Subject: Painting robot with lid opener for car-body booths

Hello,

We build paint lines for car makers and body shops. We need a pedestal-mounted painting robot: a seven-axis arm that sprays body interiors, with a five-axis opener that lifts the hood or deck lid for it. We expect to order 100 a year. Each booth has floor room for one pedestal per side, at most 1.6 x 1.6 m. Parked height may be 4.2 m and mass 3.3 t. We set M20 anchors and grout under the foot.

The painting arm carries 15 kg. It must reach 2.5 m from shoulder to wrist, move the gun at 3.5 m/s when 2 m out from its waist, and repeat a path within 1 mm. The gun must be able to point back 120° from the forearm's line. Its hoses make a bundle 32 mm across, which must not hang near wet paint. The applicator bolts on with eight M6 screws, in four pairs 30° apart on a 96 mm circle, round an 80 mm pilot.

The opener lifts 20 kg, up to 3 m out from its first joint, with the lid's edge anywhere from 1.1 to 2.5 m above the floor. It must report that it has the lid.

The booth holds solvent vapour, so electrical parts must meet IEC 60079-2, with at least 50 Pa over booth pressure. Spraying is electrostatic. Up to 10 µA comes back to the wrist, and no part there may store 0.24 mJ, which lights solvent. The controller stands outside and supplies 400 V three-phase.

The station runs two shifts for ten years. The arms must hold still when power fails, and the waist and shoulder swings must end safely if the controls fail. After a crash, our fitters want to change the wrist without dismantling the rest of the arm.

Regards,
Booth equipment purchasing

**Design reasoning**

**Two machines on one floor place**

Two pedestals would need two floor places. Two mounts side by side on one column would put each arm in the other's sweep. I stack them instead: the painter hangs under a common base drum, the opener stands on it, and both turn about one vertical line. The shoulder is 2,300 mm above the floor and the opener's waist 3,525 mm.

A cast spacer box and the drum put that line 850 mm in front of the column, well clear of the turning shoulder, which reaches about 400 mm. The drum and box also form the purged room where the cables are plugged.

**A column sized by sway**

The two machines weigh about 980 kg. On the waist line they load the column's middle with 980 × 9.81 × 1.21 m = 11.6 kNm. With both arms stretched the same way and accelerating, I allow 35 kNm, an estimate.

A 400 mm square column of 10 mm plate would lean about 2 mm at drum height, twice the path tolerance. The 720 × 780 mm column leans about 0.3 mm (35 kNm × 3.1² / 2EI) at some 5 MPa. It is laser-cut S235 plate, bent and welded, which needs no tooling at 100 a year. Its floor plate is 1,440 × 1,420 × 40 mm.

**Eight hollow joints**

The eight main joints are one kind of cartridge: a milled drive plate with a hollow cycloidal reducer in front and a brake servo behind, joined by a spur pair. A planetary gearbox with 3 arcmin of play would move the wrist 2.8 m × 3/3438 = 2.4 mm. One arcmin gives 0.8 mm, so the reducers are ordered to that class; the waist needs a finer one still. Their hollow centres take the cables through each axis.

Torque is motor × ratio × 0.85, capped by the reducer:

- **A1 waist:** 12 Nm × 157 gives 1,600 Nm. At 125°/s the gun moves 4.4 m/s at 2 m out, with the motor at 3,270 rpm of 4,000.
- **A2 shoulder:** the reducer caps it at 3,920 Nm. Weight at full reach asks an estimated 3,200 Nm.
- **A3 roll and A4 elbow:** 870 Nm each, against estimates of 625 and 645 Nm.

The reducers' own angular contact bearings carry the links, so the castings need no separate main bearings.

**An insulating forearm**

An aluminium forearm would put earthed metal beside a charged gun and draw paint to itself. The 861 mm between motor plate and wrist is therefore cast PA6 with a 14.5 mm wall. Nylon swells, so each end has one round locator and one slot with 1.5 mm of travel each way.

The three wrist servos stay behind it in a metal root housing. They turn the wrist through laminate tubes of 42 × 28 mm. No motor cable crosses the wrist.

The insulated wrist must still discharge. Three 33 MΩ resistors in series lead it to the earthed motor plate: 99 MΩ × 10 µA = 1 kV. Even at 50 pF that stores 0.025 mJ.

**A wrist with a hole through it**

A wrist with its axes at right angles would push the hoses outside. Here two hollow knuckles each turn the line by 70°, so the gun points back up to 140° and a 38 mm bore stays open. Three concentric steel tubes, the inner two with bevel gears, drive the axes. Smooth liners keep the hoses off gears and grease, and a slanted guide leads them in from the forearm's scooped side.

A5 and A6 give 1.27 × 93.3 × 0.85 = 101 Nm each. Holding 15 kg 0.3 m off the roll axis takes 44 Nm. The inner bevels limit A7 to 40 Nm, so the load's centre must stay within 0.27 m of the flange axis.

The tubes are nested, so the A6 motor also turns with A5, and the A7 motor with both. At 4,000 rpm the three speeds may add up to only 257°/s, not 600.

**An opener that does not lift itself**

If the opener's long links swung up and down, the 20 kg alone would ask 196 N × 4.05 m = 794 Nm at its waist. I make the first three axes vertical, so they carry no weight torque. Only O4 and O5 lift.

- **O4** gives 616 Nm against an estimated 550.
- **O5** needs 196 N × 0.626 m = 123 Nm for the load with the hook level, about 133 Nm with the hook's own weight, and has 146.

The O5 servo sits at the lifting link's root and drives a strain wave unit at the tip by belt, which keeps the tip slim. The two long links are extruded 6061 box sections, welded to cast hubs.

**Castings, sheet and turned parts**

At 100 a year, cored sand castings in A356 suit the housings: they give closed, purged rooms with flanges and tie bars in one piece. They need draft, machined lands and risers near heavy places. Flat metal covers are laser-cut, and most wrist parts are turned. Reducers, servos, bearings, seals, sockets and sensors are bought.

**Cables, purge air and earth**

Cables rise in the column, pass Ex glands and plug into a panel on the drum's back. One main harness serves each arm and is tied on both sides of every main joint with slack between, so it twists along the axis. Air hoses blow into both arms' far ends, and the air sweeps back to a vent in the gland plate. The lid sensor on the hook is intrinsically safe, with its own blue cable and socket.

**Stops, assembly and service**

A1, A2, O1 and O2 have steel stop blocks with nylon buffers that crush and are renewed. The other axes rely on the controller.

Assembly runs outward: column, box, drum with both waist drives, painter, opener, harnesses, covers. The two waist servos stand a quarter turn apart, so each leaves by a side hatch. The wrist comes off whole by six M8 screws, with A5 turned to reach each, and its splines slide out of the shafts.

**Check against the brief**

Four changes called for below before release have still to be worked out and are not in the model: a lower shoulder stop, less play in wrist and waist, a thicker fold hub, and the hoses with their clamps along the painting arm. A new forearm material may be a fifth.

- **Footprint, parked height:** met, 1.44 × 1.42 m and 3.80 m.
- **Mass:** met on estimate, 2.8 to 2.95 t.
- **Axes, mounting:** met, seven and five axes, with eight 22 mm holes for M20 anchors and the applicator's flange as asked.
- **Reach:** met, 2.80 m to the first wrist crossing.
- **Gun speed:** met, 4.4 m/s at 2 m.
- **Payloads, 15 and 20 kg:** to be tested. O4 and O5 have only about a tenth in hand.
- **Path within 1 mm:** missed on estimate. The forearm sags an estimated 1.0 to 2.3 mm, which teaching takes in, but damp nylon sags more. Wrist play is estimated at 7 to 12 arcmin: 0.6 to 1.0 mm at 0.3 m, on top of 0.8 mm from the waist. Before release, play in both wrist and waist must be cut until the gun, as measured, repeats within 1 mm: a finer reducer for the waist, and closer gears and splines for the wrist, have still to be worked out. Damp can still shift a taught path: either the buyer agrees to teach again when the forearm has sagged or swollen, which has still to be asked, or it needs a stiffer insulating material that takes up less water.
- **Pointing back:** met, 140°.
- **Hoses:** to be tested. The 32 mm bundle fits the 38 mm bore, but in each knuckle it bends at a radius of only 35 mm, and it twists with the wrist. Along the arm's outside the model has threads for hose clamps, but no clamps or hoses yet; these must be laid out before release so that no loop hangs near wet paint.
- **Opener's range:** met. With the hook plumb, its seat runs from 0.91 to 2.99 m high, at least 3.45 m out with the long links in line.
- **Lid report:** to be tested on real lids.
- **IEC 60079-2, 50 Pa:** to be tested. The castings may keep small voids and need X-ray and leak tests.
- **Stored charge:** to be tested. It is 0.025 mJ at 50 pF, if grease in the bearings does not insulate the turning parts. The wrist's ball bearings, which come sealed, are therefore ordered with conductive grease inside. Before release, the resistance from tool flange to motor plate must be measured with all wrist axes turning.
- **400 V supply, controller outside:** met, all twelve servos run on 400 V from amplifiers outside the booth.
- **Holding without power:** every servo has a brake; to be tested.
- **Controls failure:** missed on estimate at the shoulder's upper stop; the rest is to be tested. There the arm should rest an estimated 0.7° before it would touch the drum, but damp buffers crush further. Before release this stop must sit lower, at some cost in upward reach. By how much, crush tests on damp buffers have still to show, and its lug in the turret's casting must then be placed to suit.
- **Ten years:** missed on estimate for one casting; the rest is to be tested. The opener's fold hub sees an estimated 53 MPa of alternating stress, of about 60 allowed, and its welds 20 of 26 MPa. The 60 is about the bare fatigue strength of sand-cast A356, so before release the hub must be thickened, at some weight, until a casting's safety factor is covered. Where and by how much, a stress analysis has still to show: beside the reducer its wall is only 5.5 mm, and can grow only outward. The lives of reducers, bearings and belt must also be worked out from the booth's duty cycle.
- **Wrist change:** met as long as A5 still turns after the crash, since its screws are reached by turning it: six screws, once the applicator's hoses are out. If A5 has jammed, the first knuckle comes off before them, by three screws and four pull dowels reached from outside.

design.py (build123d, millimetres) builds the pieces and their assembly, and ends with product, the parts list, where each made piece names the folder of its shop programs. Its other words: bodies: what moves as one, the first standing still; joins: how the copies of a body hold; joints: a tree, each at 0 in the pose drawn; loops: pins that close a linkage; couples: gears, screws, belts and cables; order: each copy with the way it comes from, and how far; show: about six seconds of the product at work; stands: false if it is held, hung or bolted down; mounted: what a wall, door or bench holds; yearly: how many are made in a year; spec: the ratings, loads, sizes and flows of such a product; drives: what moves each axis; tools: tool points with their payload; harnesses: wires and cables with their ends, holds and runs, cut to length. Part 1 of 6:

FILE: design.py
"""Paint station: a seven-axis painting arm hangs under a common base, a five-axis lid opener stands on it, and the base is bolted to a steel column.

Each link's pieces are built in that link's frame: origin on its joint, x along the link.
"""

import math
from dataclasses import dataclass, replace
from functools import cache

from build123d import *


# ---------------------------------------------------------------- axes and link lengths
SHOULDER_Z = 2300
INNER_LENGTH = 1400  # A2 to A4
LINK_LENGTH = 350  # A4 to the outer arm's setting joint
LINK_SET = 60  # outer arm against the offset link, in steps of 30
OUTER_LENGTH = 1190  # setting joint to the crossing of A5 and A6
WRIST_ANGLE = 70  # twice this is the wrist's bend of 140
WRIST_SPAN = 150  # along A6
OPENER_Z = 3525
FIRST_LENGTH = 1400  # O1 to O2
SECOND_LENGTH = 1450  # O2 to O3
SECOND_DROP = 3
SWIVEL_DROP = 262
LIFT_DROP = 685
LIFT_LENGTH = 1200  # O4 to O5

POSE = {"A1": 88, "A2": 19, "A3": -3, "A4": 20, "A5": -112, "A6": 95.6, "A7": 0, "O1": 95, "O2": 23, "O3": -30, "O4": 22, "O5": -22}
RANGE = {"A1": (-110, 110), "A2": (-85, 65), "A3": (-120, 120), "A4": (-70, 75), "A5": (-720, 720), "A6": (-720, 720), "A7": (-720, 720),
         "O1": (-120, 120), "O2": (-150, 150), "O3": (-150, 150), "O4": (-60, 60), "O5": (-100, 100)}  # A2 counts upward
SPEED = {"A1": 125, "A2": 125, "A3": 120, "A4": 120, "A5": 200, "A6": 200, "A7": 200, "O1": 90, "O2": 90, "O3": 90, "O4": 60, "O5": 90}
SHOULDER_ZERO = 10  # inner arm below level at A2 = 0, so that the upper stop holds it short of the drum
ELBOW_ZERO = 80  # outer arm against the inner arm at A4 = 0

X, Y, Z = Vector(1, 0, 0), Vector(0, 1, 0), Vector(0, 0, 1)
BASE = Location()
TURRET = Pos(0, 0, SHOULDER_Z) * Rot(0, 0, 180 + POSE["A1"])
INNER = TURRET * Rot(0, SHOULDER_ZERO - POSE["A2"], 0)
ELBOW = INNER * Pos(INNER_LENGTH, 0, 0) * Rot(POSE["A3"], 0, 0)
LINK = ELBOW * Rot(0, ELBOW_ZERO - LINK_SET + POSE["A4"], 0)
OUTER = LINK * Pos(LINK_LENGTH, 0, 0) * Rot(0, LINK_SET, 0)
ROLL = OUTER * Pos(OUTER_LENGTH, 0, 0) * Rot(POSE["A5"], 0, 0)
BEND = ROLL * Rot(0, WRIST_ANGLE, 0) * Pos(WRIST_SPAN, 0, 0) * Rot(180 + POSE["A6"], 0, 0)
TOOL = BEND * Rot(0, WRIST_ANGLE, 0) * Rot(POSE["A7"], 0, 0)
FIRST = Pos(0, 0, OPENER_Z) * Rot(0, 0, 180 + POSE["O1"])
SECOND = FIRST * Pos(FIRST_LENGTH, 0, -SECOND_DROP) * Rot(0, 0, POSE["O2"])
SWIVEL = SECOND * Pos(SECOND_LENGTH, 0, -SWIVEL_DROP) * Rot(0, 0, POSE["O3"])
LIFT = SWIVEL * Pos(0, 0, -LIFT_DROP) * Rot(0, -POSE["O4"], 0)
HOOK = LIFT * Pos(LIFT_LENGTH, 0, 0) * Rot(0, -POSE["O5"], 0)

# ---------------------------------------------------------------- shop sizes
DRAFT = 1.2
LEAN = math.tan(math.radians(DRAFT))
CORE_PRINT = 40  # a cored opening runs this far out of its casting
LEAD_IN = 0.5
SLIP = 0.06  # off a spigot's diameter
PUSH = 0.02  # off a keyed shaft that is pushed in by hand
PRESS = 0.04
BOND = 0.06  # gap for retaining compound
PILOT_PLAY = 0.16  # in a milled register for a bought unit
DIAMOND_PLAY, DIAMOND_LAND = 0.08, 0.2  # a diamond pin's head: off its diameter, and its lands' share of it
GASKET = 3  # sponge gaskets lie in a rebate inside the screws, and the covers close on metal
LID = 5  # flat covers
LAND = 24  # sealing land round an opening
LAND_DEPTH = 18
PORT_THREAD, PORT_PITCH = 12, 1.5  # of the air fittings
PITCH = {3: 0.5, 4: 0.7, 5: 0.8, 6: 1, 8: 1.25, 10: 1.5, 12: 1.75, 16: 2, 20: 2.5}
CLEARANCE = {3: 3.4, 4: 4.5, 5: 5.5, 6: 6.6, 8: 9, 10: 11, 12: 13.5, 16: 17.5, 20: 22}  # ISO 273, medium
COUNTERBORE = {4: 8.5, 5: 9.5, 6: 11.5, 8: 15, 10: 18, 12: 21, 16: 26, 20: 36}
CAP_HEAD = {3: 5.5, 4: 7, 5: 8.5, 6: 10, 8: 13, 10: 16, 12: 18, 16: 24, 20: 30}  # ISO 4762
BUTTON_HEAD = {4: (7.6, 2.2), 5: (9.5, 2.75), 6: (10.5, 3.3), 8: (14, 4.4)}  # ISO 7380
WASHER = {10: (10.5, 20, 2), 12: (13, 24, 2.5), 16: (17, 30, 3)}  # ISO 7089, 300 HV: bore, outside, thickness
HEX_KEY = {3: 2.5, 4: 3, 5: 4, 6: 5, 8: 6, 10: 8, 12: 10, 16: 14, 20: 17}
KEY_RISE = {4: 1.5, 5: 2, 6: 2.5, 8: 3}  # DIN 6885: how far a key of this width stands out of its shaft
WITNESS = (4, 2)  # diameter and depth of the holes that stand in line across a joint when its axis is at zero
EYE_SPOT = 6  # cleared over the spot face of a lifting eye
UP = (Align.CENTER, Align.CENTER, Align.MIN)
DOWN = (Align.CENTER, Align.CENTER, Align.MAX)
CUT = Mode.SUBTRACT


# ---------------------------------------------------------------- outlines and bodies
def frame(origin, z, x):
    return Location(Plane(origin, x_dir=x, z_dir=z))


def polar(r, angle):
    return r * math.cos(math.radians(angle)), r * math.sin(math.radians(angle))


def circle_of(d, count, start=0):
    return tuple(polar(d / 2, start + 360 * k / count) for k in range(count))


def grid_of(xs, ys):
    return tuple((x, y) for x in xs for y in ys)


def oblong(x0, x1, y0, y1, r):
    """The corner circles of a rounded rectangle."""
    return (x1 - r, y0 + r, r), (x1 - r, y1 - r, r), (x0 + r, y1 - r, r), (x0 + r, y0 + r, r)


def ridged(x0, x1, y0, y1, r, parting=0):
    """An oblong whose top and bottom fall away from the parting at that x, for draft."""
    left, right = (LEAN * abs(x - parting) for x in (x0 + r, x1 - r))
    return ((x1 - r, y0 + r + right, r), (x1 - r, y1 - r - right, r), (parting, y1 - r, r),
            (x0 + r, y1 - r - left, r), (x0 + r, y0 + r + left, r), (parting, y0 + r, r))


def rounded(*corners):
    """The circles that round the corners (x, y, r) of a convex polygon, counter-clockwise."""
    circles = []
    for k, (x, y, r) in enumerate(corners):
        a, b = ((Vector(c[:2]) - Vector(x, y)).normalized() for c in (corners[k - 1], corners[(k + 1) % len(corners)]))
        centre = Vector(x, y) + (a + b) * (r / abs(a.cross(b).Z))
        circles.append((centre.X, centre.Y, r))
    return tuple(circles)


def outline(circles, inset=0):
    """The face inside a band drawn round circles (x, y, r), counter-clockwise."""
    if len(circles) == 1:
        x, y, r = circles[0]
        return Face(Wire.make_circle(r - inset, Plane((x, y, 0))))
    pairs = list(zip(circles, circles[1:] + circles[:1]))
    normals = [math.degrees(math.atan2(b[1] - a[1], b[0] - a[0]) - math.acos((a[2] - b[2]) / math.dist(a[:2], b[:2]))) for a, b in pairs]

    def rim(circle, angle):
        return Vector(circle[:2]) + Vector(polar(circle[2] - inset, angle))

    edges = []
    for k, (a, b) in enumerate(pairs):
        middle = normals[k - 1] + (normals[k] - normals[k - 1]) % 360 / 2
        edges.append(Edge.make_three_point_arc(rim(a, normals[k - 1]), rim(a, middle), rim(a, normals[k])))
        edges.append(Edge.make_line(rim(a, normals[k]), rim(b, normals[k])))
    return Face(Wire(edges))


def prism(place, circles, z0, z1, inset=0):
    return Solid.extrude(place * Pos(0, 0, z0) * outline(circles, inset), Plane(place).z_dir * (z1 - z0))


def rod(place, r, z0, z1):
    return Solid.make_cylinder(r, z1 - z0, Plane(place).offset(z0))


def ruled(*sections):
    return Solid.make_loft([section.outer_wire() for section in sections], ruled=True)


def slab(place, circles, z0, z1, parting=0, edges=(0, 0), inset=0):
    """A cast body: widest at the parting, drafted both ways, its two ends rounded by edges."""
    levels = sorted({z0, min(max(parting, z0), z1), z1})
    with BuildPart() as body:
        add(ruled(*(Pos(0, 0, z) * outline(circles, inset + LEAN * abs(z - parting)) for z in levels)))
        for end, radius in zip((0, -1), edges):
            if radius > 0:
                fillet(body.edges().group_by(Axis.Z)[end], radius)
    return place * body.solid()


def spun(place, profile):
    """A body of revolution about the place's z; a third number rounds that corner of the profile (r, z)."""
    with BuildPart() as body:
        with BuildSketch(Plane.XZ) as section:
            add(Face(Wire.make_polygon([point[:2] for point in profile])))
            for point in profile:
                if len(point) > 2:
                    fillet(section.vertices().sort_by_distance((*point[:2], 0))[0], point[2])
        revolve(axis=Axis.Z)
    return place * body.solid()


def chamfered(profile):
    """A turned profile (r, z), counter-clockwise, with a lead-in at each square outside corner."""
    points = []
    for k, point in enumerate(profile):
        a, b = Vector(profile[k - 1]) - Vector(point), Vector(profile[(k + 1) % len(profile)]) - Vector(point)
        if point[0] > 0 and abs(a.dot(b)) < 1e-6 and a.cross(b).Z < 0 and min(a.length, b.length) >= 1.4:
            points += [tuple(Vector(point) + way.normalized() * LEAD_IN)[:2] for way in (a, b)]
        else:
            points.append(point)
    return points


def ring_profile(bore, outside, z0, z1):
    return (bore / 2, z0), (outside / 2, z0), (outside / 2, z1), (bore / 2, z1)


def turned(profile):
    return spun(BASE, chamfered(profile))


def sector(place, bore, outside, z0, z1, start, span):
    section = Plane.XZ * Face(Wire.make_polygon(ring_profile(bore, outside, z0, z1)))
    return place * Rot(0, 0, start) * Solid.revolve(section, span, Axis.Z)


SIDE = Location(Plane.XZ)  # a link seen from its left: z of this frame is the link's -y
ACROSS = Location(Plane.YZ)  # a link's cross section


def across(x, circles, inset=0):
    return Pos(x, 0, 0) * ACROSS * outline(circles, inset)


# ---------------------------------------------------------------- features, cut into the piece being built
@dataclass(frozen=True)
class Bolts:
    """Screws through one joint face; z of the place points toward their heads."""
    place: Location
    points: tuple
    size: int
    length: int
    grip: float
    standard: str = "ISO4762"
    washers: bool = False

    @property
    def seat(self):
        """Diameter of the counterbores or spot faces."""
        return WASHER[self.size][1] + 2 if self.washers else COUNTERBORE[self.size]

    @property
    def depth(self):
        """Of the tapped holes."""
        return self.length - self.grip + 2 * PITCH[self.size]

    def on(self, place):
        return replace(self, place=place * self.place)


@dataclass(frozen=True)
class Dowels:
    """Pins that stand half in each piece of a joint; the place lies in the joint face."""
    place: Location
    points: tuple
    d: int
    length: int
    pull: int = 0  # the thread in a pull dowel's outer end
    diamond: bool = False  # the last pin only clocks the joint: its head is relieved toward the first or, if it stands alone, toward the register

    @property
    def depth(self):
        return self.length / 2 + 2

    def on(self, place):
        return replace(self, place=place * self.place)


@dataclass(frozen=True)
class ORing:
    """An O-ring of FKM in a groove round a tube."""
    bore: float
    cord: float

    def groove(self, z):
        """Diameter, from, to."""
        return self.bore, z - 0.65 * self.cord, z + 0.65 * self.cord


@dataclass(frozen=True)
class SnapRing:
    """A flat snap ring that lies on z, on a shaft (series SW) or, with its groove's depth negative, in a bore (series SB)."""
    d: int
    z: float
    thickness: float = 1.5
    depth: float = 0.8
    width: float = 3
    play: float = 0.1

    @property
    def groove(self):
        """Diameter, from, to."""
        return self.d - 2 * self.depth, self.z, self.z + self.thickness + self.play


@dataclass(frozen=True)
class Thread:
    """A turned fine thread from its open end to its relief groove."""
    d: float
    start: float
    end: float
    male: bool
    relief: float = 3
    pitch: float = 1.5
    groove: float = 1.2


def holes(place, points, d, z0, z1):
    add([rod(place * Pos(*point), d / 2, z0, z1) for point in points], mode=CUT)


def tapped(bolts, through=0):
    holes(bolts.place, bolts.points, bolts.size, -(through or bolts.depth), 0)


def drilled(bolts, sink=0):
    """Clearance holes, and counterbores or spot faces that rise by sink from the heads' seats."""
    holes(bolts.place, bolts.points, CLEARANCE[bolts.size], 0, bolts.grip)
    if sink:
        holes(bolts.place, bolts.points, bolts.seat, bolts.grip, bolts.grip + sink)


def reamed(*patterns):
    for pins in patterns:
        holes(pins.place, pins.points, pins.d, -pins.depth, pins.depth)


def radial(r, z, angle):
    """A place on a round wall, z outward."""
    return Rot(0, 0, angle) * frame((r, 0, z), X, Z)


def witnessed(*marks):
    add([rod(mark, WITNESS[0] / 2, -WITNESS[1], 2) for mark in marks], mode=CUT)


def grooved(d, start, end, place=BASE):
    add(spun(place, ring_profile(d, d + 6, start, end)), mode=CUT)


def bored(place, d, depth):
    """A pilot bore or bearing seat with its lead-in, sunk along -z."""
    r = d / 2
    add(spun(place, ((0, -depth), (r, -depth), (r, -LEAD_IN), (r + LEAD_IN, 0), (0, 0))), mode=CUT)


def keyway_top(bore, width):
    return bore / 2 + KEY_RISE[width] + 0.3


def keyway(bore, width, z0, z1):
    with Locations((0, 0, z0)):
        Box(keyway_top(bore, width), width, z1 - z0, align=(Align.MIN, Align.CENTER, Align.MIN), mode=CUT)


def fitted_key(shaft, width, z0, z1):
    with Locations((shaft / 2 - 1, 0, z0)):
        Box(KEY_RISE[width] + 1, width - 0.02, z1 - z0, align=(Align.MIN, Align.CENTER, Align.MIN))


def relieved(thread):
    z0, z1 = sorted((thread.end, thread.end + math.copysign(thread.relief, thread.end - thread.start)))
    diameters = sorted((thread.d, thread.d + 2 * thread.groove * (-1 if thread.male else 1)))
    add(spun(BASE, ring_profile(*diameters, z0, z1)), mode=CUT)


def hollowed(skin, room):
    add(skin)
    add(room, mode=CUT)


@dataclass(frozen=True)
class Bar:
    """A cast stay across a housing, with a horn that the harness is tied to."""
    middle: tuple
    way: Vector
    length: float
    horn: Vector
    d: float = 16


def tie_bars(*bars):
    """Leaves the bars standing in the room being built."""
    for bar in bars:
        add(Solid.make_cylinder(bar.d / 2, bar.length, Plane(Vector(bar.middle) - bar.way * bar.length / 2, z_dir=bar.way)), mode=CUT)
        add(Solid.make_cylinder(bar.d / 2 - 2, bar.horn.length + 10, Plane(bar.middle, z_dir=bar.horn)), mode=CUT)


@dataclass(frozen=True)
class Eye:
    """A blind thread for a swivel lifting eye, shut by a flush plug; the place lies in its spot face, z outward."""
    place: Location
    size: int = 12

    @property
    def thread(self):
        return Bolts(self.place, ((0, 0),), self.size, 1.5 * self.size, 0)

    @property
    def plug(self):
        return replace(self.thread, length=self.size, standard="ISO4026")

    @property
    def seat(self):
        return self.size + 20

    def boss(self):
        """Left standing in the casting's room."""
        end = -self.thread.depth - self.size
        return spun(self.place, ((0, end), (self.size + 2, end, 6), (self.size + 4, 0), (0, 0)))


def eyed(eyes):
    for eye in eyes:
        add(rod(eye.place, eye.seat / 2, 0, EYE_SPOT), mode=CUT)
        tapped(eye.thread)


# ---------------------------------------------------------------- openings and their covers
@dataclass(frozen=True)
class Hatch:
    """A gasketed opening; the place lies on the machined land, z outward."""
    place: Location
    rim: tuple
    screws: int
    thickness: float = LID
    edge: float = 11  # screw centres from the rim
    land: float = LAND
    standard: str = "ISO7380"
    sponge: float = GASKET
    thread: float = 7  # the least that its screws engage

    @property
    def bolts(self):
        """In the frame of the cover, whose underside is z = 0."""
        if len(self.rim) == 1:
            points = circle_of(2 * (self.rim[0][2] - self.edge), self.screws, 180 / self.screws)
        else:
            path = outline(self.rim, self.edge).outer_wire()
            box = path.bounding_box()
            far = box.center() + (X if box.size.X > box.size.Y else Y) * box.diagonal
            start = path.param_at_point(path.closest_points(far)[0]) + 0.5 / self.screws
            spots = (path.position_at((start + k / self.screws) % 1) for k in range(self.screws))
            points = tuple((round(spot.X), round(spot.Y)) for spot in spots)
        return Bolts(BASE, points, 6, 12 if self.thickness + self.thread <= 12 else 16, self.thickness, self.standard)

    @property
    def ledge(self):
        """From the rim to the gasket's rebate."""
        return max(self.edge + 5, self.land - 8)

    @property
    def sunk(self):
        """The rebate's depth."""
        return self.sponge * 2 / 3

    def rebate(self):
        return prism(self.place, self.rim, -self.sunk, 0, self.ledge)

    def pad(self, depth):
        """The raised land, where it stands out square to the pull."""
        return prism(self.place, self.rim, -depth, 0)

    def boss(self, depth):
        """The raised land, where it stands out along the pull."""
        return slab(self.place, self.rim, -depth, 0, -depth, inset=-LEAN * depth)

    def lip(self, spread=0):
        return prism(self.place, self.rim, -LAND_DEPTH, CORE_PRINT, -spread)

    def opening(self, depth=LAND_DEPTH + 4):
        return ruled(*(self.place * Pos(0, 0, z) * outline(self.rim, self.land + LEAN * z) for z in (-depth, CORE_PRINT)))

    def tap(self):
        tapped(self.bolts.on(self.place))
        add(self.rebate(), mode=CUT)


def flat_cover(hatch):
    with BuildPart() as cover:
        extrude(outline(hatch.rim), hatch.thickness)
        drilled(hatch.bolts)
    return cover.part


def gasket(hatch):
    """Drawn free: its cover squeezes it by a third."""
    with BuildPart() as sheet:
        with BuildSketch():
            add(outline(hatch.rim, hatch.ledge))
            add(outline(hatch.rim, hatch.land + 3 * (hatch.sponge - GASKET)), mode=CUT)  # a thicker one is wider, so as not to roll over
        extrude(amount=hatch.sponge)
    return sheet.part


COVER_WALL = 6
COVER_FLANGE = 9
COVER_MARGIN = 20  # the flange's width outside the dome
CAST_COVER = dict(thickness=COVER_FLANGE - 1.5, edge=10, standard="ISO4762")


def dome(foot, crown, edge, margin, wall=0):
    """A cover's shell from the circles of its foot to its crown (place, circles); with wall, the room inside."""
    place, circles = crown
    top = place * Pos(0, 0, -wall)
    with BuildPart() as body:
        add(ruled(outline(foot, margin + wall), top * outline(circles, wall)))
        fillet(body.faces().filter_by(Plane(top)).sort_by(Axis(top))[-1].edges(), edge - wall)
    return body.solid()


def flanged_skin(hatch, crown, edge):
    with BuildPart() as skin:
        add(slab(BASE, hatch.rim, 0, COVER_FLANGE))
        add(dome(hatch.rim, crown, edge, COVER_MARGIN))
    return skin.part


def flanged_room(hatch, crown, edge):
    return dome(hatch.rim, crown, edge, COVER_MARGIN, COVER_WALL)


def flanged_cover(hatch, crown, edge):
    with BuildPart() as cover:
        hollowed(flanged_skin(hatch, crown, edge), flanged_room(hatch, crown, edge))
        drilled(hatch.bolts, sink=2)
    return cover.part


# ---------------------------------------------------------------- standard parts
@cache
def make_screw(standard, size, length):
    with BuildPart() as screw:
        r, tip = size / 2, min(0.6, 0.12 * size)
        shank = ((0, -length), (r - tip, -length), (r, tip - length), (r, 0))
        if standard == "ISO4762":
            head, top = CAP_HEAD[size] / 2, size
            add(spun(BASE, (*shank, (head, 0), (head, 0.9 * top), (head - 0.1 * size, top), (0, top))))
        elif standard == "ISO7380":
            head, top = BUTTON_HEAD[size][0] / 2, BUTTON_HEAD[size][1]
            add(spun(BASE, (*shank, (head, 0), (head, 0.3 * top), (0.5 * head, top), (0, top))))
        else:
            top = 0
            add(spun(BASE, (*shank, (0, 0))))
        with BuildSketch(Plane.XY.offset(top)):
            RegularPolygon(HEX_KEY[size] / (2 if standard == "ISO4762" else 2.5), 6, major_radius=False)
        extrude(amount=-0.4 * size, mode=CUT)
    return screw.part


BEARINGS = {"6711": (55, 68, 7), "6811": (55, 72, 9), "6813": (65, 85, 10), "6815": (75, 95, 10),
            "6817": (85, 110, 13), "6818": (90, 115, 13), "6822": (110, 140, 16), "6904": (20, 37, 9)}  # bore, outside, width
JOURNAL = {number: (bore + 0.01) / 2 for number, (bore, _, _) in BEARINGS.items()}  # radii, k5
SEAT = {number: (outside - 0.02) / 2 for number, (_, outside, _) in BEARINGS.items()}  # radii, M6


def plain_ring(bore, outside, width):
    with BuildPart() as ring:
        add(turned(ring_profile(bore, outside, 0, width)))
    return ring.part


def flat_ring(bore, outside, width):
    with BuildPart() as ring:
        Cylinder(outside / 2, width, align=UP)
        Hole(bore / 2)
    return ring.part


def make_pull_dowel(pins):
    with BuildPart() as pin:
        add(plain_ring(0, pins.d + 0.01, pins.length))  # m6
        bored(Pos(0, 0, pins.length), pins.pull - PITCH[pins.pull], 2 * pins.pull)
    return pin.part


def make_diamond_pin(pins):
    """A round shank, and a head that is relieved to two lands."""
    r, half, land = pins.d / 2, pins.length / 2, DIAMOND_LAND * pins.d / 2
    with BuildPart() as pin:
        with BuildSketch(Plane.XY.offset(half)):
            Polygon((0.8 * r, 0), (land, r), (-land, r), (-0.8 * r, 0), (-land, -r), (land, -r), align=None)
        extrude(amount=half)
        add(plain_ring(0, pins.d - DIAMOND_PLAY, pins.length), mode=Mode.INTERSECT)
        add(spun(BASE, ((0, 0), (r - LEAD_IN, 0), (r, LEAD_IN), (r, half), (0, half))))
    return pin.part


def make_o_ring(ring):
    with BuildPart() as seal:
        Torus((ring.bore + ring.cord) / 2, ring.cord / 2)
    return seal.part


def make_snap_ring(ring):
    d = ring.groove[0]
    with BuildPart() as snap:
        add(spun(BASE, ring_profile(*sorted((d, d + 2 * math.copysign(ring.width, ring.depth))), 0, ring.thickness)))
        Box(d, 5, 5, align=(Align.MAX, Align.CENTER, Align.CENTER), mode=CUT)
    return snap.part


def raceway(number, play):
    """Where a bearing's two rings part."""
    bore, outside, width = BEARINGS[number]
    r, low, high = (bore + outside) / 4 + play, width / 3 - play, 2 * width / 3 + play
    balls = ((r, low), (r + 2, low), (r + 2, high), (r, high)) if number == "6904" else ()
    return (r, 0), *balls, (r, width)


@cache
def make_bearing_inner(number):
    bore, _, width = BEARINGS[number]
    with BuildPart() as ring:
        add(turned(((bore / 2, 0), *raceway(number, 0), (bore / 2, width))))
    return ring.part


@cache
def make_bearing_outer(number):
    _, outside, width = BEARINGS[number]
    with BuildPart() as ring:
        add(turned(((outside / 2, width), *raceway(number, 0.05)[::-1], (outside / 2, 0))))
    return ring.part


BACKLASH = 0.05  # of the module, off each wheel's teeth


def involute_half(r, teeth, module, backlash):
    """Half the angle that a 20 degree tooth spans at radius r."""
    pitch, pressure = module * teeth / 2, math.radians(20)
    roll = math.acos(min(pitch * math.cos(pressure) / r, 1))
    return math.degrees((math.pi * module / 2 - backlash) / (2 * pitch) + math.tan(pressure) - pressure - math.tan(roll) + roll)


def spur_outline(module, teeth, backlash, addendum=1):
    """Backlash and addendum count in modules. A wheel's flank is one arc, a pinion's two."""
    pitch = module * teeth / 2
    root, tip = pitch - 1.25 * module, pitch + addendum * module
    foot = max(root, pitch * math.cos(math.radians(20)))
    arcs = [(foot, pitch, tip)] if teeth > 40 else [(low, (low + high) / 2, high) for low, high in ((foot, pitch), (pitch, tip))]

    def flank(r, k, side):
        return polar(r, 360 * k / teeth + side * involute_half(r, teeth, module, backlash * module))

    edges = []
    for k in range(teeth):
        edges += [Edge.make_three_point_arc(*(flank(r, k, side) for r in arc)) for side in (-1, 1) for arc in arcs]
        edges.append(Edge.make_three_point_arc(flank(tip, k, -1), flank(tip, k, 0), flank(tip, k, 1)))
        corners = flank(foot, k, 1), flank(root, k, 1), flank(root, k + 1, -1), flank(foot, k + 1, -1)
        edges += [Edge.make_line(a, b) for a, b in zip(corners, corners[1:]) if math.dist(a, b) > 1e-6]
    return Face(Wire(edges))


def hobbed(module, teeth, backlash, z0, z1):
    """Cuts the tooth gaps into a length of the shaft being built."""
    ring = rod(BASE, module * (teeth / 2 + 2), z0, z1)
    add(ring - Solid.extrude(Pos(0, 0, z0) * spur_outline(module, teeth, backlash, addendum=1.1), Z * (z1 - z0)), mode=CUT)


@dataclass(frozen=True)
class Gear:
    """A keyed spur wheel on z = 0; its hub (diameter, height) hangs below, and a recess (diameter, depth) in its top takes an end washer."""
    module: float
    teeth: int
    face: float
    bore: float
    key: int
    hub: tuple = ()
    press: float = 0
    recess: tuple = ()
    backlash: float = BACKLASH

    @property
    def blank(self):
        bore, tip = (self.bore - self.press) / 2, self.module * (self.teeth + 2) / 2
        under = ((bore, -self.hub[1]), (self.hub[0] / 2, -self.hub[1]), (self.hub[0] / 2, 0)) if self.hub else ((bore, 0),)
        if not self.recess:
            return *under, (tip, 0), (tip, self.face), (bore, self.face)
        r, floor = self.recess[0] / 2, self.face - self.recess[1]
        return *under, (tip, 0), (tip, self.face), (r, self.face), (r, floor), (bore, floor)


def spur_wheel(gear):
    bottom = gear.blank[0][1]
    with BuildPart() as wheel:
        extrude(spur_outline(gear.module, gear.teeth, gear.backlash), gear.face, Z)
        if gear.hub:
            Cylinder(gear.hub[0] / 2, gear.hub[1], align=DOWN)
        bored(frame((0, 0, bottom), -Z, X), gear.bore - gear.press, gear.face - bottom)
        keyway(gear.bore, gear.key, bottom, gear.face)
        if gear.recess:
            add(rod(BASE, gear.recess[0] / 2, gear.face - gear.recess[1], gear.face), mode=CUT)
    return wheel.part


# ---------------------------------------------------------------- servos
@dataclass(frozen=True)
class Servo:
    """A 400 V brushless servo with brake and absolute encoder: flange on z = 0, shaft up.

    It holds its torque without end, gives 2.5 times as much for a stroke's seconds, and runs up to 4000 rpm.
    """
    name: str
    torque: float
    amps: float
    square: float
    length: float
    pilot: float
    bolt_circle: float
    bolt: int
    bolt_length: int
    flange: float
    shaft: float
    shaft_length: float
    key: int
    grams: int

    @property
    def stations(self):
        """Where stator, brake and encoder end."""
        return -round(0.62 * self.length), -round(0.84 * self.length), -self.length

    @property
    def bolts(self):
        return Bolts(frame((0, 0, 0), -Z, X), circle_of(self.bolt_circle, 4, 45), self.bolt, self.bolt_length, self.flange)

    @property
    def sockets(self):
        """The mouths of the power and the encoder socket, z outward: straight on the smallest frame, else angled."""
        levels = self.stations[0] + 14, self.stations[1] + 10
        if self.square == 60:
            return tuple(frame((0, self.square / 2 + 14, z), Y, X) for z in levels)
        return tuple(frame((-14, self.square / 2 + 14, z), -X, Y) for z in levels)


SERVO_7500 = Servo("Servo 7500 W", 35, 14, 174, 280, 114.3, 200, 12, 30, 16, 22, 40, 6, 29000)
SERVO_3000 = Servo("Servo 3000 W", 12, 6, 130, 260, 110, 145, 8, 25, 14, 19, 38, 6, 14500)
SERVO_2000 = Servo("Servo 2000 W", 6.4, 5, 100, 200, 95, 115, 8, 20, 11, 14, 30, 5, 6800)
SERVO_1400 = Servo("Servo 1400 W", 4.5, 3.5, 100, 180, 95, 115, 8, 20, 11, 19, 38, 6, 5800)
SERVO_1000 = Servo("Servo 1000 W", 3.2, 3, 80, 140, 70, 90, 6, 16, 9, 11, 29, 4, 3400)
SERVO_400 = Servo("Servo 400 W", 1.27, 1.4, 60, 120, 50, 70, 5, 16, 7, 14, 30, 5, 1700)
MOTOR_PILOT = 3
SHAFT_ENDS = {11: (4, 8, 14, 1.5, 4), 14: (5, 10, 18, 2, 5), 19: (6, 12, 24, 2, 6), 22: (8, 16, 28, 3, 8)}  # screw, its length, washer, its thickness, recess
END_GAP = 0.5  # the shaft ends so far under the washer


def end_screw(shaft):
    """The screw that draws a wheel against its shaft's shoulder; z = 0 is the shaft's end."""
    size, length, _, washer, _ = SHAFT_ENDS[shaft]
    return Bolts(BASE, ((0, 0),), size, length, END_GAP + washer, "ISO7380")


def make_end_washer(shaft, outside=0):
    size, _, d, thickness, _ = SHAFT_ENDS[shaft]
    with BuildPart() as washer:
        Cylinder((outside or d) / 2, thickness, align=UP)
        Hole(CLEARANCE[size] / 2)
    return washer.part


def servo_body(servo, z0, z1):
    """A length of the square frame, its corners fluted for the screws."""
    with BuildPart() as body:
        with BuildSketch(Plane.XY.offset(z0)):
            waist = servo.bolt_circle / math.sqrt(2) - CAP_HEAD[servo.bolt] - 2
            Rectangle(servo.square, waist)
            Rectangle(waist, servo.square)
        extrude(amount=z1 - z0)
    return body.part


def servo_socket(servo, place, d):
    add(rod(place, d / 2, -16 if servo.square == 60 else -24, 0))
    if servo.square > 60:
        add(rod(frame((0, servo.square / 2, place.position.Z), Y, X), d / 2 - 1, -1, 14))


def make_servo_stator(servo):
    with BuildPart() as stator:
        with BuildSketch():
            Rectangle(servo.square, servo.square)
            Circle(servo.bolt_circle / 2 + 1.2 * servo.bolt, mode=Mode.INTERSECT)
        extrude(amount=-servo.flange)
        add(servo_body(servo, servo.stations[0], -servo.flange))
        Cylinder((servo.pilot - 0.02) / 2, MOTOR_PILOT - 0.5, align=UP)
        servo_socket(servo, servo.sockets[0], 20)
        add(rod(BASE, 0.25 * servo.square + 0.5, servo.stations[0] + 8, -servo.flange - 6), mode=CUT)  # air gap
        add(rod(BASE, servo.shaft / 2 + 1.55, servo.stations[0], MOTOR_PILOT), mode=CUT)
        drilled(servo.bolts)
    return stator.part


def make_servo_rotor(servo, seat):
    """seat: the length of the keyed shaft end above its shoulder."""
    with BuildPart() as rotor:
        shoulder = servo.shaft_length - seat
        add(rod(BASE, servo.shaft / 2 + 1.5, servo.stations[1] - 8, shoulder))
        add(rod(BASE, 0.25 * servo.square, servo.stations[0] + 8.5, -servo.flange - 6.5))  # magnets
        add(rod(BASE, 0.25 * servo.square, servo.stations[0] - 9, servo.stations[0] - 5))  # brake disc
        add(turned(ring_profile(0, servo.shaft - PUSH, shoulder - 2, servo.shaft_length)))
        fitted_key(servo.shaft, servo.key, shoulder + 1, servo.shaft_length - 1)
        tapped(end_screw(servo.shaft).on(Pos(0, 0, servo.shaft_length)))
    return rotor.part


def make_servo_brake(servo):
    with BuildPart() as brake:
        add(servo_body(servo, servo.stations[1], servo.stations[0]))
        servo_socket(servo, servo.sockets[1], 14)
        add(rod(BASE, 0.25 * servo.square + 1, servo.stations[0] - 9.2, servo.stations[0] - 4.8), mode=CUT)
        add(rod(BASE, servo.shaft / 2 + 2, servo.stations[1], servo.stations[0]), mode=CUT)
    return brake.part


def make_servo_encoder(servo):
    with BuildPart() as encoder:
        r, top, bottom = 0.4 * servo.square, servo.stations[1], servo.stations[2]
        add(spun(BASE, ((0, bottom), (r, bottom, 5), (r, top), (0, top))))
        add(rod(BASE, servo.shaft / 2 + 2, top - 9, top), mode=CUT)
    return encoder.part


# ---------------------------------------------------------------- hollow cycloidal reducers
@dataclass(frozen=True)
class Reducer:
    """z = 0 is the face of its case that sits on the drive plate; the carrier points up."""
    name: str
    ratio: float
    rated: float
    grams: int
    d: float
    flange: float
    pilot: float
    under: float  # pilot's depth in the plate
    case_top: float
    carrier: float
    top: float
    case_screws: tuple  # circle, count, size, length
    carrier_screws: tuple  # circle, size, length, grip
    bearing: str  # on the input sleeve
    tube: tuple  # cable tube: bore, outside
    module: float
    teeth: tuple  # centre gear, pinion
    face: float
    plate: float  # thickness of its drive plate
    dowel: tuple  # diameter and length of the pins that clock case and carrier
    stop: tuple = ()  # of the stop block on its case, in degrees: its post's span, and a buffer's screw from the middle
    gear_set: tuple = ()  # centre gear and pinion, where they are not those of its size

    @property
    def gear_names(self):
        return tuple(f"{kind} {name}" for kind, name in zip(("Centre gear", "Pinion"), self.gear_set or (self.name, self.name)))

    @property
    def seal_z(self):
        """The floor of the cable tube's seal."""
        return self.bearing_z - 1 - TUBE_SEAL

    @property
    def grease_screws(self):
        """Inlet and outlet in the drive plate's back."""
        y = BEARINGS[self.bearing][1] / 2 + 9
        return Bolts(frame((0, 0, -self.plate - SPIGOT), -Z, X), grid_of((10,), (-y, y)), 8, 10, 0)

    @property
    def sleeve(self):
        return BEARINGS[self.bearing][0]

    @property
    def bearing_seat(self):
        """In the drive plate, G6: the outer ring slides in by hand, with retaining compound."""
        return BEARINGS[self.bearing][1] + RING_PLAY

    @property
    def offset(self):
        return self.module * sum(self.teeth) / 2

    @property
    def gear_z(self):
        return -self.under - GEAR_GAP - self.face

    @property
    def bearing_z(self):
        return self.gear_z - GEAR_GAP - BEARINGS[self.bearing][2]

    @property
    def gear(self):
        return Gear(self.module, self.teeth[0], self.face, self.sleeve, 6, (self.sleeve + 8, GEAR_GAP), PRESS)

    def pinion(self, servo):
        *_, washer, _, depth = SHAFT_ENDS[servo.shaft]
        return Gear(self.module, self.teeth[1], self.face + GEAR_GAP + depth, servo.shaft, servo.key, recess=(washer + 2, depth))

    @property
    def case_bolts(self):
        circle, count, size, length = self.case_screws
        return Bolts(BASE, circle_of(circle, count, 180 / count), size, length, self.flange)

    @property
    def carrier_bolts(self):
        circle, size, length, grip = self.carrier_screws
        return Bolts(Pos(0, 0, self.top), tuple(polar(circle / 2, group + step) for group in (0, 120, 240) for step in (-30, 0, 30)), size, length, grip, washers=True)

    @property
    def case_dowel(self):
        return Dowels(BASE, ((self.case_screws[0] / 2, 0),), *self.dowel, diamond=True)

    @property
    def carrier_dowels(self):
        return Dowels(Pos(0, 0, self.top), ((-self.carrier_screws[0] / 2, 0),), *self.dowel, diamond=True)

    @property
    def web_seat(self):
        """Where a link's web is faced from behind, through its opening: the radii of opening and seat."""
        r, half = self.carrier_screws[0] / 2, self.carrier_bolts.seat / 2
        return r - half - 6, r + half

    @property
    def stop_bolts(self):
        """The four case screws opposite the servo, which also hold the stop block."""
        bolts = self.case_bolts
        middle = len(bolts.points) // 2
        return replace(bolts, points=bolts.points[middle - 2:middle + 2], length=bolts.length + STOP_GRIP, grip=bolts.grip + STOP_GRIP)

    @property
    def stop_span(self):
        return 3 * 360 / self.case_screws[1] + 2 * STOP_END

    @property
    def stop_foot(self):
        """The top of the block's foot, just over its screws' heads."""
        return self.flange + STOP_GRIP + self.case_screws[2] + 1

    @property
    def stop_top(self):
        return self.flange + STOP_HEIGHT

    @property
    def buffer_bolts(self):
        points = tuple(polar(self.case_screws[0] / 2, 180 + side * self.stop[1]) for side in (1, -1))
        return Bolts(Pos(0, 0, self.stop_foot), points, 4, 25, self.stop_top - self.stop_foot - BUFFER_SINK)

    def stop_sector(self, z0, z1, start, span):
        return sector(BASE, self.pilot + 3, self.d, z0, z1, 180 + start, span)

    @property
    def tube_seat(self):
        return self.tube[1] + 2

    @property
    def tube_ring(self):
        return ORing(self.tube_seat - 3, 2)

    @property
    def tube_ring_z(self):
        return self.top - TUBE_COLLAR - 5


GEAR_GAP, GREASE_WAY, RING_PLAY = 2, 6.8, 0.03
SPIGOT, SPIGOT_PLAY = 4, 0.2
FLOOR = 12  # of a housing, within the ring of a drive plate's screws
REGISTER = 3  # depth of the carrier's seat in the driven link
SKIRT_GAP, WEB_STOCK = 3, 2
LUG = 1.6  # ring terminal and toothed washer
SEAL_WIDTH, SEAL_STEP, SEAL_GRIP = 6, 2, 0.25
OIL_SEAL = (8, 10)  # radial, axial
TUBE_COLLAR, TUBE_SEAL = 3, 4
BACK_FACE = 8  # width of the cutter that faces a web from behind
STOP_HEIGHT, STOP_GRIP, BUFFER_SINK = 45, 10, 4  # the stop block, and what it has under its screws' heads; a buffer's counterbores
STOP_END, STOP_LUG = 5.5, 16  # degrees: the block beyond its screws, a lug in the skirt
RV_400 = Reducer("RV-400CS", 33.14, 3920, 135000, 485, 48, 410, 15, 84, 340, 100, (450, 20, 16, 80), (240, 16, 50, 24), "6822", (84, 90), 2.5, (90, 18), 22, 60, (12, 28), (9, 18))
RV_200 = Reducer("RV-200C", 34.86, 1960, 55600, 347, 36, 284, 14, 72, 240, 88, (316, 12, 12, 60), (190, 16, 45, 22), "6818", (70, 76), 2, (90, 20), 20, 55, (10, 24), (12, 9))
RV_100 = Reducer("RV-100C", 36.75, 980, 19500, 250, 26, 210, 10, 52, 176, 63, (233, 8, 10, 45), (142, 12, 35, 17), "6813", (48, 54), 1.5, (87, 20), 14, 42, (8, 20))
RV_50 = Reducer("RV-50C", 32.54, 490, 14600, 222, 24, 182, 10, 48, 150, 58, (206, 8, 8, 40), (118, 10, 30, 15), "6811", (40, 46), 1.25, (90, 19), 14, 40, (6, 16))
RV_100_SLOW = replace(RV_100, module=1.25, teeth=(117, 19), gear_set=("lift", RV_50.name))


def make_reducer_case(rv):
    with BuildPart() as case:
        bore, pilot, seal = rv.carrier / 2 + 0.05, (rv.pilot - 0.04) / 2, rv.carrier / 2 + OIL_SEAL[0]
        add(turned(((bore, 0.5 - rv.under), (pilot, 0.5 - rv.under), (pilot, 0), (rv.d / 2, 0), (rv.d / 2, rv.flange), (pilot, rv.flange), (pilot, rv.case_top),
                    (seal, rv.case_top), (seal, rv.case_top - OIL_SEAL[1]), (bore, rv.case_top - OIL_SEAL[1]))))
        add(rod(BASE, bore + 6, 4, rv.flange), mode=CUT)  # pin ring between the two main bearings
        drilled(rv.case_bolts)
        reamed(rv.case_dowel)
    return case.part


def make_reducer_carrier(rv):
    with BuildPart() as carrier:
        add(turned(ring_profile(rv.tube_seat, rv.carrier, 0.5 - rv.under, rv.top)))
        add(spun(BASE, ring_profile(rv.carrier - 2, rv.carrier + 11, 4.05, rv.flange - 0.05)))  # cycloidal discs
        add(rod(BASE, rv.sleeve / 2 + 4.05, -rv.under, rv.flange + 0.5), mode=CUT)
        add(rod(BASE, rv.tube[1] / 2 + 5.5, rv.top - TUBE_COLLAR, rv.top), mode=CUT)
        tapped(rv.carrier_bolts)
        reamed(rv.carrier_dowels)
    return carrier.part


def make_reducer_input(rv):
    with BuildPart() as sleeve:
        bore, r, shoulder = rv.tube[1] / 2 + 1, rv.sleeve / 2, rv.gear_z + rv.face
        add(turned(((bore, rv.bearing_z + 1), (r, rv.bearing_z + 1), (r, shoulder), (r + 4, shoulder), (r + 4, rv.flange), (bore, rv.flange))))
        fitted_key(rv.sleeve, rv.gear.key, rv.gear_z, shoulder)
    return sleeve.part


def make_oil_seal(rv):
    with BuildPart() as seal:
        lip, (wide, high) = rv.carrier / 2, OIL_SEAL
        add(spun(BASE, ((lip + wide - 2, 0), (lip + wide, 0), (lip + wide, high), (lip + 1, high), (lip, 2), (lip + 2, 1), (lip + 3, high - 2), (lip + wide - 2, high - 2))))
    return seal.part


def make_tube_seal(rv):
    """Keeps the gear room's grease out of the purged housing."""
    with BuildPart() as seal:
        lip, rim = rv.tube[1] / 2 - SEAL_GRIP, rv.tube[1] / 2 + TUBE_SEAL + SEAL_GRIP
        add(spun(BASE, ((lip, 0), (rim, 0), (rim, TUBE_SEAL), (rim - 1.75, TUBE_SEAL), (rim - 1.75, 1.5), (lip, 1))))
    return seal.part


def cable_tube_profile(rv):
    """Its hardened end runs in the tube seal, its head is pressed into the carrier, and both mouths are flared for the cables."""
    bore, r, end, step = rv.tube[0] / 2, rv.tube[1] / 2, -rv.plate - SPIGOT, rv.top - TUBE_COLLAR - 20
    seat, collar = (rv.tube_seat + PRESS) / 2, r + 5
    return ((bore + 1.5, end), (r, end), (r, step - 3), (seat, step), (seat, rv.top - TUBE_COLLAR),
            (collar, rv.top - TUBE_COLLAR), (collar, rv.top), (bore + 4, rv.top), (bore + 1.5, rv.top - 1.5), (bore, rv.top - 5), (bore, end + 5))


def make_cable_tube(rv):
    with BuildPart() as tube:
        add(turned(cable_tube_profile(rv)))
        grooved(*rv.tube_ring.groove(rv.tube_ring_z))
    return tube.part


def make_stop_block(rv):
    """A foot with a post, against each side of which a buffer lies."""
    with BuildPart() as block:
        add(rv.stop_sector(rv.flange, rv.stop_foot, -rv.stop_span / 2, rv.stop_span))
        add(rv.stop_sector(rv.stop_foot, rv.stop_top, -rv.stop[0] / 2, rv.stop[0]))
        drilled(rv.stop_bolts, sink=STOP_HEIGHT)
        tapped(rv.buffer_bolts)
    return block.part

def make_stop_buffer(drive):
    """A lug in the driven link's skirt crushes it, and it is then renewed. Case, skirt and foot keep it from buckling; it fits either way up."""
    rv = drive.rv
    bolt = replace(rv.buffer_bolts, points=rv.buffer_bolts.points[:1])
    with BuildPart() as buffer:
        add(rv.stop_sector(rv.stop_foot, rv.stop_top, rv.stop[0] / 2, drive.buffer))
        drilled(bolt, sink=BUFFER_SINK)
        holes(bolt.place, bolt.points, bolt.seat, 0, BUFFER_SINK)
    return buffer.part


def make_centre_gear(rv):
    return spur_wheel(rv.gear)


def make_pinion(rv, servo):
    return spur_wheel(rv.pinion(servo))


# ---------------------------------------------------------------- drive plates: reducer in front, servo behind
@dataclass(frozen=True)
class Drive:
    name: str
    rv: Reducer
    servo: Servo
    r: float
    seal: float  # radius of the driven link's skirt
    spigot: tuple  # centre toward the servo, diameter: being off centre, it also clocks the plate
    screws: tuple  # circle, count, size, length, grip
    gap: float = 0  # the screws keep this angle from where the servo passes
    clock: float = 0  # turns the servo's sockets toward the harness
    bracket: tuple = ()  # cable bracket on the back: x, y, angle
    mark: float = 0  # angle of its witness hole
    buffer: float = 0  # span of each of its stop's buffers
    overtravel: float = 3  # angle from the controller's limit to the buffer
    lifts: tuple = ()  # angles of the lifting points in its rim

    @property
    def eyes(self):
        return tuple(Eye(radial(self.r - 1, -self.rv.plate / 2, angle), 16) for angle in self.lifts)

    @property
    def witness(self):
        """In the rim, or in the front where a wide ring of it shows."""
        return Pos(*polar(self.seal + 6, self.mark), -SEAL_STEP) if self.r > self.seal + 30 else radial(self.r, -10, self.mark)

    @property
    def back(self):
        return Pos(0, 0, -self.rv.plate)

    @property
    def motor(self):
        return Pos(self.rv.offset, 0, -self.rv.plate - SPIGOT) * Rot(0, 0, self.clock)

    @property
    def bracket_place(self):
        return frame((*self.bracket[:2], -self.rv.plate - SPIGOT), -Z, (*polar(1, self.bracket[2]), 0))

    @property
    def bolts(self):
        circle, count, size, length, grip = self.screws
        points = tuple(polar(circle / 2, self.gap + (360 - 2 * self.gap) * k / (count - 1)) for k in range(count)) if self.gap else circle_of(circle, count)
        return Bolts(self.back, points, size, length, grip)

    @property
    def flange(self):
        """Thickness of the housing's flange under the plate."""
        return round(2.6 * self.screws[2])

    @property
    def gear_room(self):
        """The radii that clear the centre gear and the pinion."""
        return tuple(math.ceil(self.rv.module * (teeth + 2) / 2) + 2 for teeth in self.rv.teeth)

    @property
    def ratio(self):
        return self.rv.ratio * self.rv.teeth[0] / self.rv.teeth[1]


WAIST_DRIVE = Drive("Waist", RV_200, SERVO_3000, 245, 210, (8, 390), (456, 10, 12, 80, RV_200.plate - SEAL_STEP), bracket=(-68, -18, 225), mark=90, buffer=42)
SHOULDER_DRIVE = Drive("Shoulder", RV_400, SERVO_7500, 255, 255, (90, 314), (468, 9, 12, 65, 46), 36, bracket=(18, 112, 0), mark=135, buffer=28, overtravel=1, lifts=(-54,))
ELBOW_DRIVE = Drive("Elbow", RV_100, SERVO_2000, 155, 155, (50, 190), (276, 9, 10, 45, 29), 48, mark=90)
FOLD_DRIVE = Drive("Fold", RV_200, SERVO_1400, 183, 183, (55, 236), (324, 9, 10, 55, 39), 60, clock=180, buffer=13)  # sized by its tilting moment of 2.8 kNm
SWIVEL_DRIVE = Drive("Swivel", RV_50, SERVO_1000, 146, 121, (30, 180), (266, 8, 8, 40, 27))
LIFT_DRIVE = Drive("Lift", RV_100_SLOW, SERVO_1000, 150, 150, (52, 172), (268, 9, 8, 40, 27), 52, clock=180)


CLIP_SHEET, CLIP_WIDTH, CLIP_FOOT, CLIP_HEIGHT, CLIP_TIE = 3, 36, 30, 116, 100
CLIP_EYE, CLIP_EYES = 14, (-20, 0, 20)  # a waist and an eye for the tie
CLIP_BOLTS = Bolts(BASE, grid_of((20,), (-9, 9)), 6, 12, CLIP_SHEET)


def make_cable_bracket():
    with BuildPart() as bracket:
        corner = oblong(0, 200, 0, 200, 2 * CLIP_SHEET)
        add(prism(SIDE, corner, -CLIP_WIDTH / 2, CLIP_WIDTH / 2))
        add(prism(SIDE, corner, -CLIP_WIDTH / 2, CLIP_WIDTH / 2, CLIP_SHEET), mode=CUT)
        Box(2 * CLIP_FOOT, CLIP_WIDTH, 2 * CLIP_HEIGHT, mode=Mode.INTERSECT)
        holes(ACROSS, grid_of(CLIP_EYES, (CLIP_TIE,)), CLIP_EYE, 0, CLIP_SHEET)
        drilled(CLIP_BOLTS)
    return bracket.part


def make_drive_plate(drive):
    rv, servo = drive.rv, drive.servo
    with BuildPart() as plate:
        step = drive.seal - SEAL_WIDTH
        add(spun(BASE, ((0, -rv.plate), (drive.r, -rv.plate), (drive.r, -SEAL_STEP), (step, -SEAL_STEP), (step, 0), (0, 0))))
        spigot = (drive.spigot[1] - SPIGOT_PLAY) / 2
        add(spun(drive.back * Pos(drive.spigot[0], 0), ((0, -SPIGOT), (spigot - LEAD_IN, -SPIGOT), (spigot, LEAD_IN - SPIGOT), (spigot, 0), (0, 0))))
        bored(BASE, rv.pilot + PILOT_PLAY, rv.under)
        wheel, pinion = drive.gear_room
        floor = rv.gear_z - GEAR_GAP
        add(prism(BASE, ((0, 0, wheel), (rv.offset, 0, pinion + 3)), floor, -rv.under), mode=CUT)  # gear room
        bored(Pos(0, 0, floor), rv.bearing_seat, floor - rv.bearing_z)
        add(rod(BASE, BEARINGS[rv.bearing][1] / 2 - 3, rv.bearing_z - 1, 0), mode=CUT)
        bored(Pos(0, 0, rv.seal_z + TUBE_SEAL), rv.tube[1] + 2 * TUBE_SEAL, TUBE_SEAL)
        tapped(rv.grease_screws)
        holes(rv.grease_screws.place, rv.grease_screws.points, GREASE_WAY, -rv.plate, 0)
        add(rod(BASE, rv.tube[1] / 2 + 1, -rv.plate - SPIGOT, 0), mode=CUT)
        add(rod(drive.motor, pinion, 0, rv.plate), mode=CUT)
        bored(drive.motor * Rot(180, 0, 0), servo.pilot, MOTOR_PILOT)
        holes(drive.motor, servo.bolts.points, servo.bolt, 0, servo.bolts.depth)
        tapped(rv.case_bolts)
        reamed(rv.case_dowel)
        witnessed(drive.witness)
        eyed(drive.eyes)
        drilled(drive.bolts, sink=rv.plate)
        if drive.bracket:
            tapped(CLIP_BOLTS.on(drive.bracket_place))
    return plate.part


def make_skirt_seal(drive):
    with BuildPart() as seal:
        inner, outer = drive.seal - SEAL_WIDTH - SEAL_GRIP, drive.seal - 0.5
        add(spun(BASE, ((inner, -SEAL_STEP), (outer, -SEAL_STEP), (outer, SKIRT_GAP), (outer - 1.5, SKIRT_GAP), (inner, 0))))
    return seal.part


def housing_flange(drive, place, within=math.inf):
    """In a housing's room: leaves the flange that takes the drive plate, with its cored mouth.

    within: the largest radius of its cored floor, where the housing behind is narrower than the flange.
    """
    back = place * drive.back
    add(rod(back, drive.r + 1, -drive.flange, 2), mode=CUT)
    mouth, ring = drive.spigot[1] / 2 - 3, min(drive.screws[0] / 2 - 1.5 * drive.screws[2], within)
    if drive.spigot[0] > 20:  # the floor beside an offset mouth is cored out
        add(spun(back, ((0, -drive.flange - 1), (ring, -drive.flange - 1), (ring - 8, -FLOOR, 6), (0, -FLOOR))))
    add(spun(back * Pos(drive.spigot[0], 0), ((0, -drive.flange - 3), (mouth, -drive.flange - 3), (mouth - 2, CORE_PRINT), (0, CORE_PRINT))))


def housing_seat(drive, place):
    bored(place * drive.back * Pos(drive.spigot[0], 0), drive.spigot[1], drive.flange + 1)
    tapped(drive.bolts.on(place), drive.flange + 4 * PITCH[drive.bolts.size])


@dataclass(frozen=True)
class Joint:
    """A main axis as drawn: where its drive plate and its reducer's carrier stand in the product."""
    axis: str
    drive: Drive
    plate: Location
    output: Location
    sense: int  # +1 if the carrier turns about the plate's z as the axis counts up
    back_faced: bool = False  # no tool reaches its web from the screws' side
    rim: float = 0  # radius of the driven link, where it is wider than the skirt's seal

    def in_link(self, angle, value):
        """Where that angle of the plate lies in the driven link, with the axis at that value."""
        x = Plane(self.output.inverse() * self.plate).x_dir
        return angle + math.degrees(math.atan2(x.Y, x.X)) - self.sense * (value - POSE[self.axis])

    @property
    def witness(self):
        return radial(self.rim or self.drive.seal, SKIRT_GAP + 8, self.in_link(self.drive.mark, 0))

    @property
    def lugs(self):
        """Start and span of the two stop lugs, or of the one that serves both ends."""
        low, high = sorted(self.in_link(180, end) for end in RANGE[self.axis])
        clear = self.drive.rv.stop[0] / 2 + self.drive.buffer + self.drive.overtravel
        left = 360 - (high - low) - 2 * clear
        return ((high + clear, left),) if left < 2 * STOP_LUG else ((high + clear, STOP_LUG), (low - clear - STOP_LUG, STOP_LUG))


def skirt_profile(drive, wall=0):
    rv, roof = drive.rv, drive.rv.top - REGISTER
    shoulder = roof - 1 + wall if rv.stop else rv.flange + rv.case_screws[2] + 4 + wall / 2
    return (rv.d / 2 + 4 + wall, shoulder), (rv.pilot / 2 + 4 + wall, roof + wall)


def skirt(axis, place, wall, feed=None):
    """In a driven link's room: leaves the bell that covers the reducer, its stop lugs and the web that the carrier is bolted to.

    feed: the way to the riser, along which a rib feeds the web.
    """
    joint = JOINTS[axis]
    drive, rv = joint.drive, joint.drive.rv
    web = rv.top + rv.carrier_screws[3] + WEB_STOCK
    way, flare = (rv.web_seat[0], 1) if joint.back_faced else (rv.tube[1] / 2 + 1, 12)
    side, roof = skirt_profile(drive, wall)
    add(spun(place, ((0, -5), (drive.seal + 5, -5), (drive.seal + 5, 12), side, roof, (rv.carrier / 2 + 2, web), (0, web))), mode=CUT)
    if feed:
        half = rv.carrier_screws[3] + 8
        add(prism(frame(place.position, Plane(place).z_dir, feed), oblong(0, drive.seal + 10, -half, half, 5), 0, web), mode=CUT)
    mouth = drive.seal - SEAL_WIDTH
    hollow = spun(place, ((0, -CORE_PRINT), (mouth - 1, -CORE_PRINT), (mouth, 8), *skirt_profile(drive), (way, rv.top - REGISTER), (way, rv.top + 3), (way + flare, web + 2), (0, web + 2)))
    if rv.stop:
        hollow -= [sector(place, rv.pilot + 10, 2 * drive.seal, rv.stop_foot + 2, rv.top, *lug) for lug in joint.lugs]
    add(hollow)


def earth_screw(drive):
    """In the web of a link that carries no servo, and so gets no earth from a motor cable."""
    circle, _, _, grip = drive.rv.carrier_screws
    return Bolts(Rot(0, 0, 60) * Pos(circle / 2, 0, drive.rv.top + grip + WEB_STOCK), ((0, 0),), 6, 10, LUG)


def carrier_seat(axis, place):
    joint = JOINTS[axis]
    rv, bolts = joint.drive.rv, joint.drive.rv.carrier_bolts.on(place)
    bored(place * frame((0, 0, rv.top - REGISTER), -Z, X), rv.carrier + PILOT_PLAY, REGISTER)
    drilled(bolts, sink=0 if joint.back_faced else 3)
    if joint.back_faced:
        add(rod(bolts.place, rv.web_seat[1], bolts.grip, bolts.grip + BACK_FACE), mode=CUT)
    reamed(rv.carrier_dowels.on(place))
    witnessed(place * joint.witness)


# ---------------------------------------------------------------- pedestal
COLUMN_X = 850  # waist line to the column's face
COLUMN_DEPTH, COLUMN_WIDTH, COLUMN_TOP = 720, 780, 3490
COLUMN_WALL, COLUMN_BEND = 10, 20
SLOPE_START, SLOPE_END = 315, 3110  # from the face; above the floor
FLOOR_PLATE = (1440, 1420, 40)
FOOT = (800, 1080, 50)
FOOT_TOP = FLOOR_PLATE[2] + FOOT[2]
COLUMN = Pos(COLUMN_X + COLUMN_DEPTH / 2, 0, 0)  # the pedestal's pieces stand about the column's middle
FRONT, REAR = -COLUMN_DEPTH / 2, COLUMN_DEPTH / 2
ANCHOR_EDGE = 55
ANCHORS, JACK_POINTS = (tuple((i * (FLOOR_PLATE[0] / 2 - ANCHOR_EDGE) / 2, j * (FLOOR_PLATE[1] / 2 - ANCHOR_EDGE) / 2) for i, j in grid_of(range(-2, 3), range(-2, 3))
                              if 2 in (abs(i), abs(j)) and (i + j) % 2 == odd) for odd in (1, 0))  # in turn round the edge
JACK_BOLTS = Bolts(Pos(0, 0, FLOOR_PLATE[2]), JACK_POINTS, 20, 35, 0)  # they close the levelling holes once the plate is grouted
FOOT_BOLTS = Bolts(Pos(0, 0, FLOOR_PLATE[2]), grid_of((-345, 0, 345), (-490, 490)), 20, 80, FOOT[2])
EARTH_BOLT = Bolts(Pos(0, 0, FOOT_TOP), ((50, -425), (380, 60)), 8, 16, LUG)
PORT_X, PORT_Z, PORT_TUBE = -60, (435, 2425), (114.3, 10)  # lifting tubes
WINDOW = (235, 320, 2895, 3060)
CONDUIT_PORT = (200, 120)  # height and diameter in the back
RIB_Z, RIB_HOLE = (2660, 3090), 400
PAD_THICKNESS = 30
PAD_FACE = frame((COLUMN_X - PAD_THICKNESS, 0, 0), -X, -Y)
PAD_RIM = oblong(-360, 360, 2690, 3480, 10)
CABLE_WINDOW_SIZE, CABLE_WINDOW_Z = (360, 260), 3240
CABLE_WINDOW = oblong(-CABLE_WINDOW_SIZE[0] / 2, CABLE_WINDOW_SIZE[0] / 2, CABLE_WINDOW_Z - CABLE_WINDOW_SIZE[1] / 2, CABLE_WINDOW_Z + CABLE_WINDOW_SIZE[1] / 2, 40)
GLAND_HATCH = Hatch(Pos(0, CABLE_WINDOW_Z), tuple((x, y - CABLE_WINDOW_Z, r + LAND) for x, y, r in CABLE_WINDOW), 10, 6)  # on the pad; the purged room ends here
PAD_BOLTS = Bolts(PAD_FACE, grid_of((-330, 330), (2760, 3010, 3260, 3445)), 20, 55, 28)
PAD_DOWELS = Dowels(PAD_FACE, grid_of((-330, 330), (3135,)), 16, 36, diamond=True)
PAD_CLAMP_HOLES = grid_of((-280, 280), (2800, 3400))  # it is held by these while it is faced


def make_floor_plate():
    length, width, thickness = FLOOR_PLATE
    with BuildPart() as plate:
        extrude(outline(oblong(-length / 2, length / 2, -width / 2, width / 2, 15)), thickness)
        holes(BASE, ANCHORS, CLEARANCE[20], 0, thickness)
        holes(BASE, FOOT_BOLTS.points + JACK_POINTS, FOOT_BOLTS.size, 0, thickness)
    return plate.part


def make_foot_flange():
    length, width, thickness = FOOT
    with BuildPart() as flange:
        with BuildSketch(Plane.XY.offset(FLOOR_PLATE[2])):
            RectangleRounded(length, width, 15)
            RectangleRounded(COLUMN_DEPTH - 80, COLUMN_WIDTH - 80, 60, mode=CUT)
        extrude(amount=thickness)
        drilled(FOOT_BOLTS)
        tapped(EARTH_BOLT)
    return flange.part
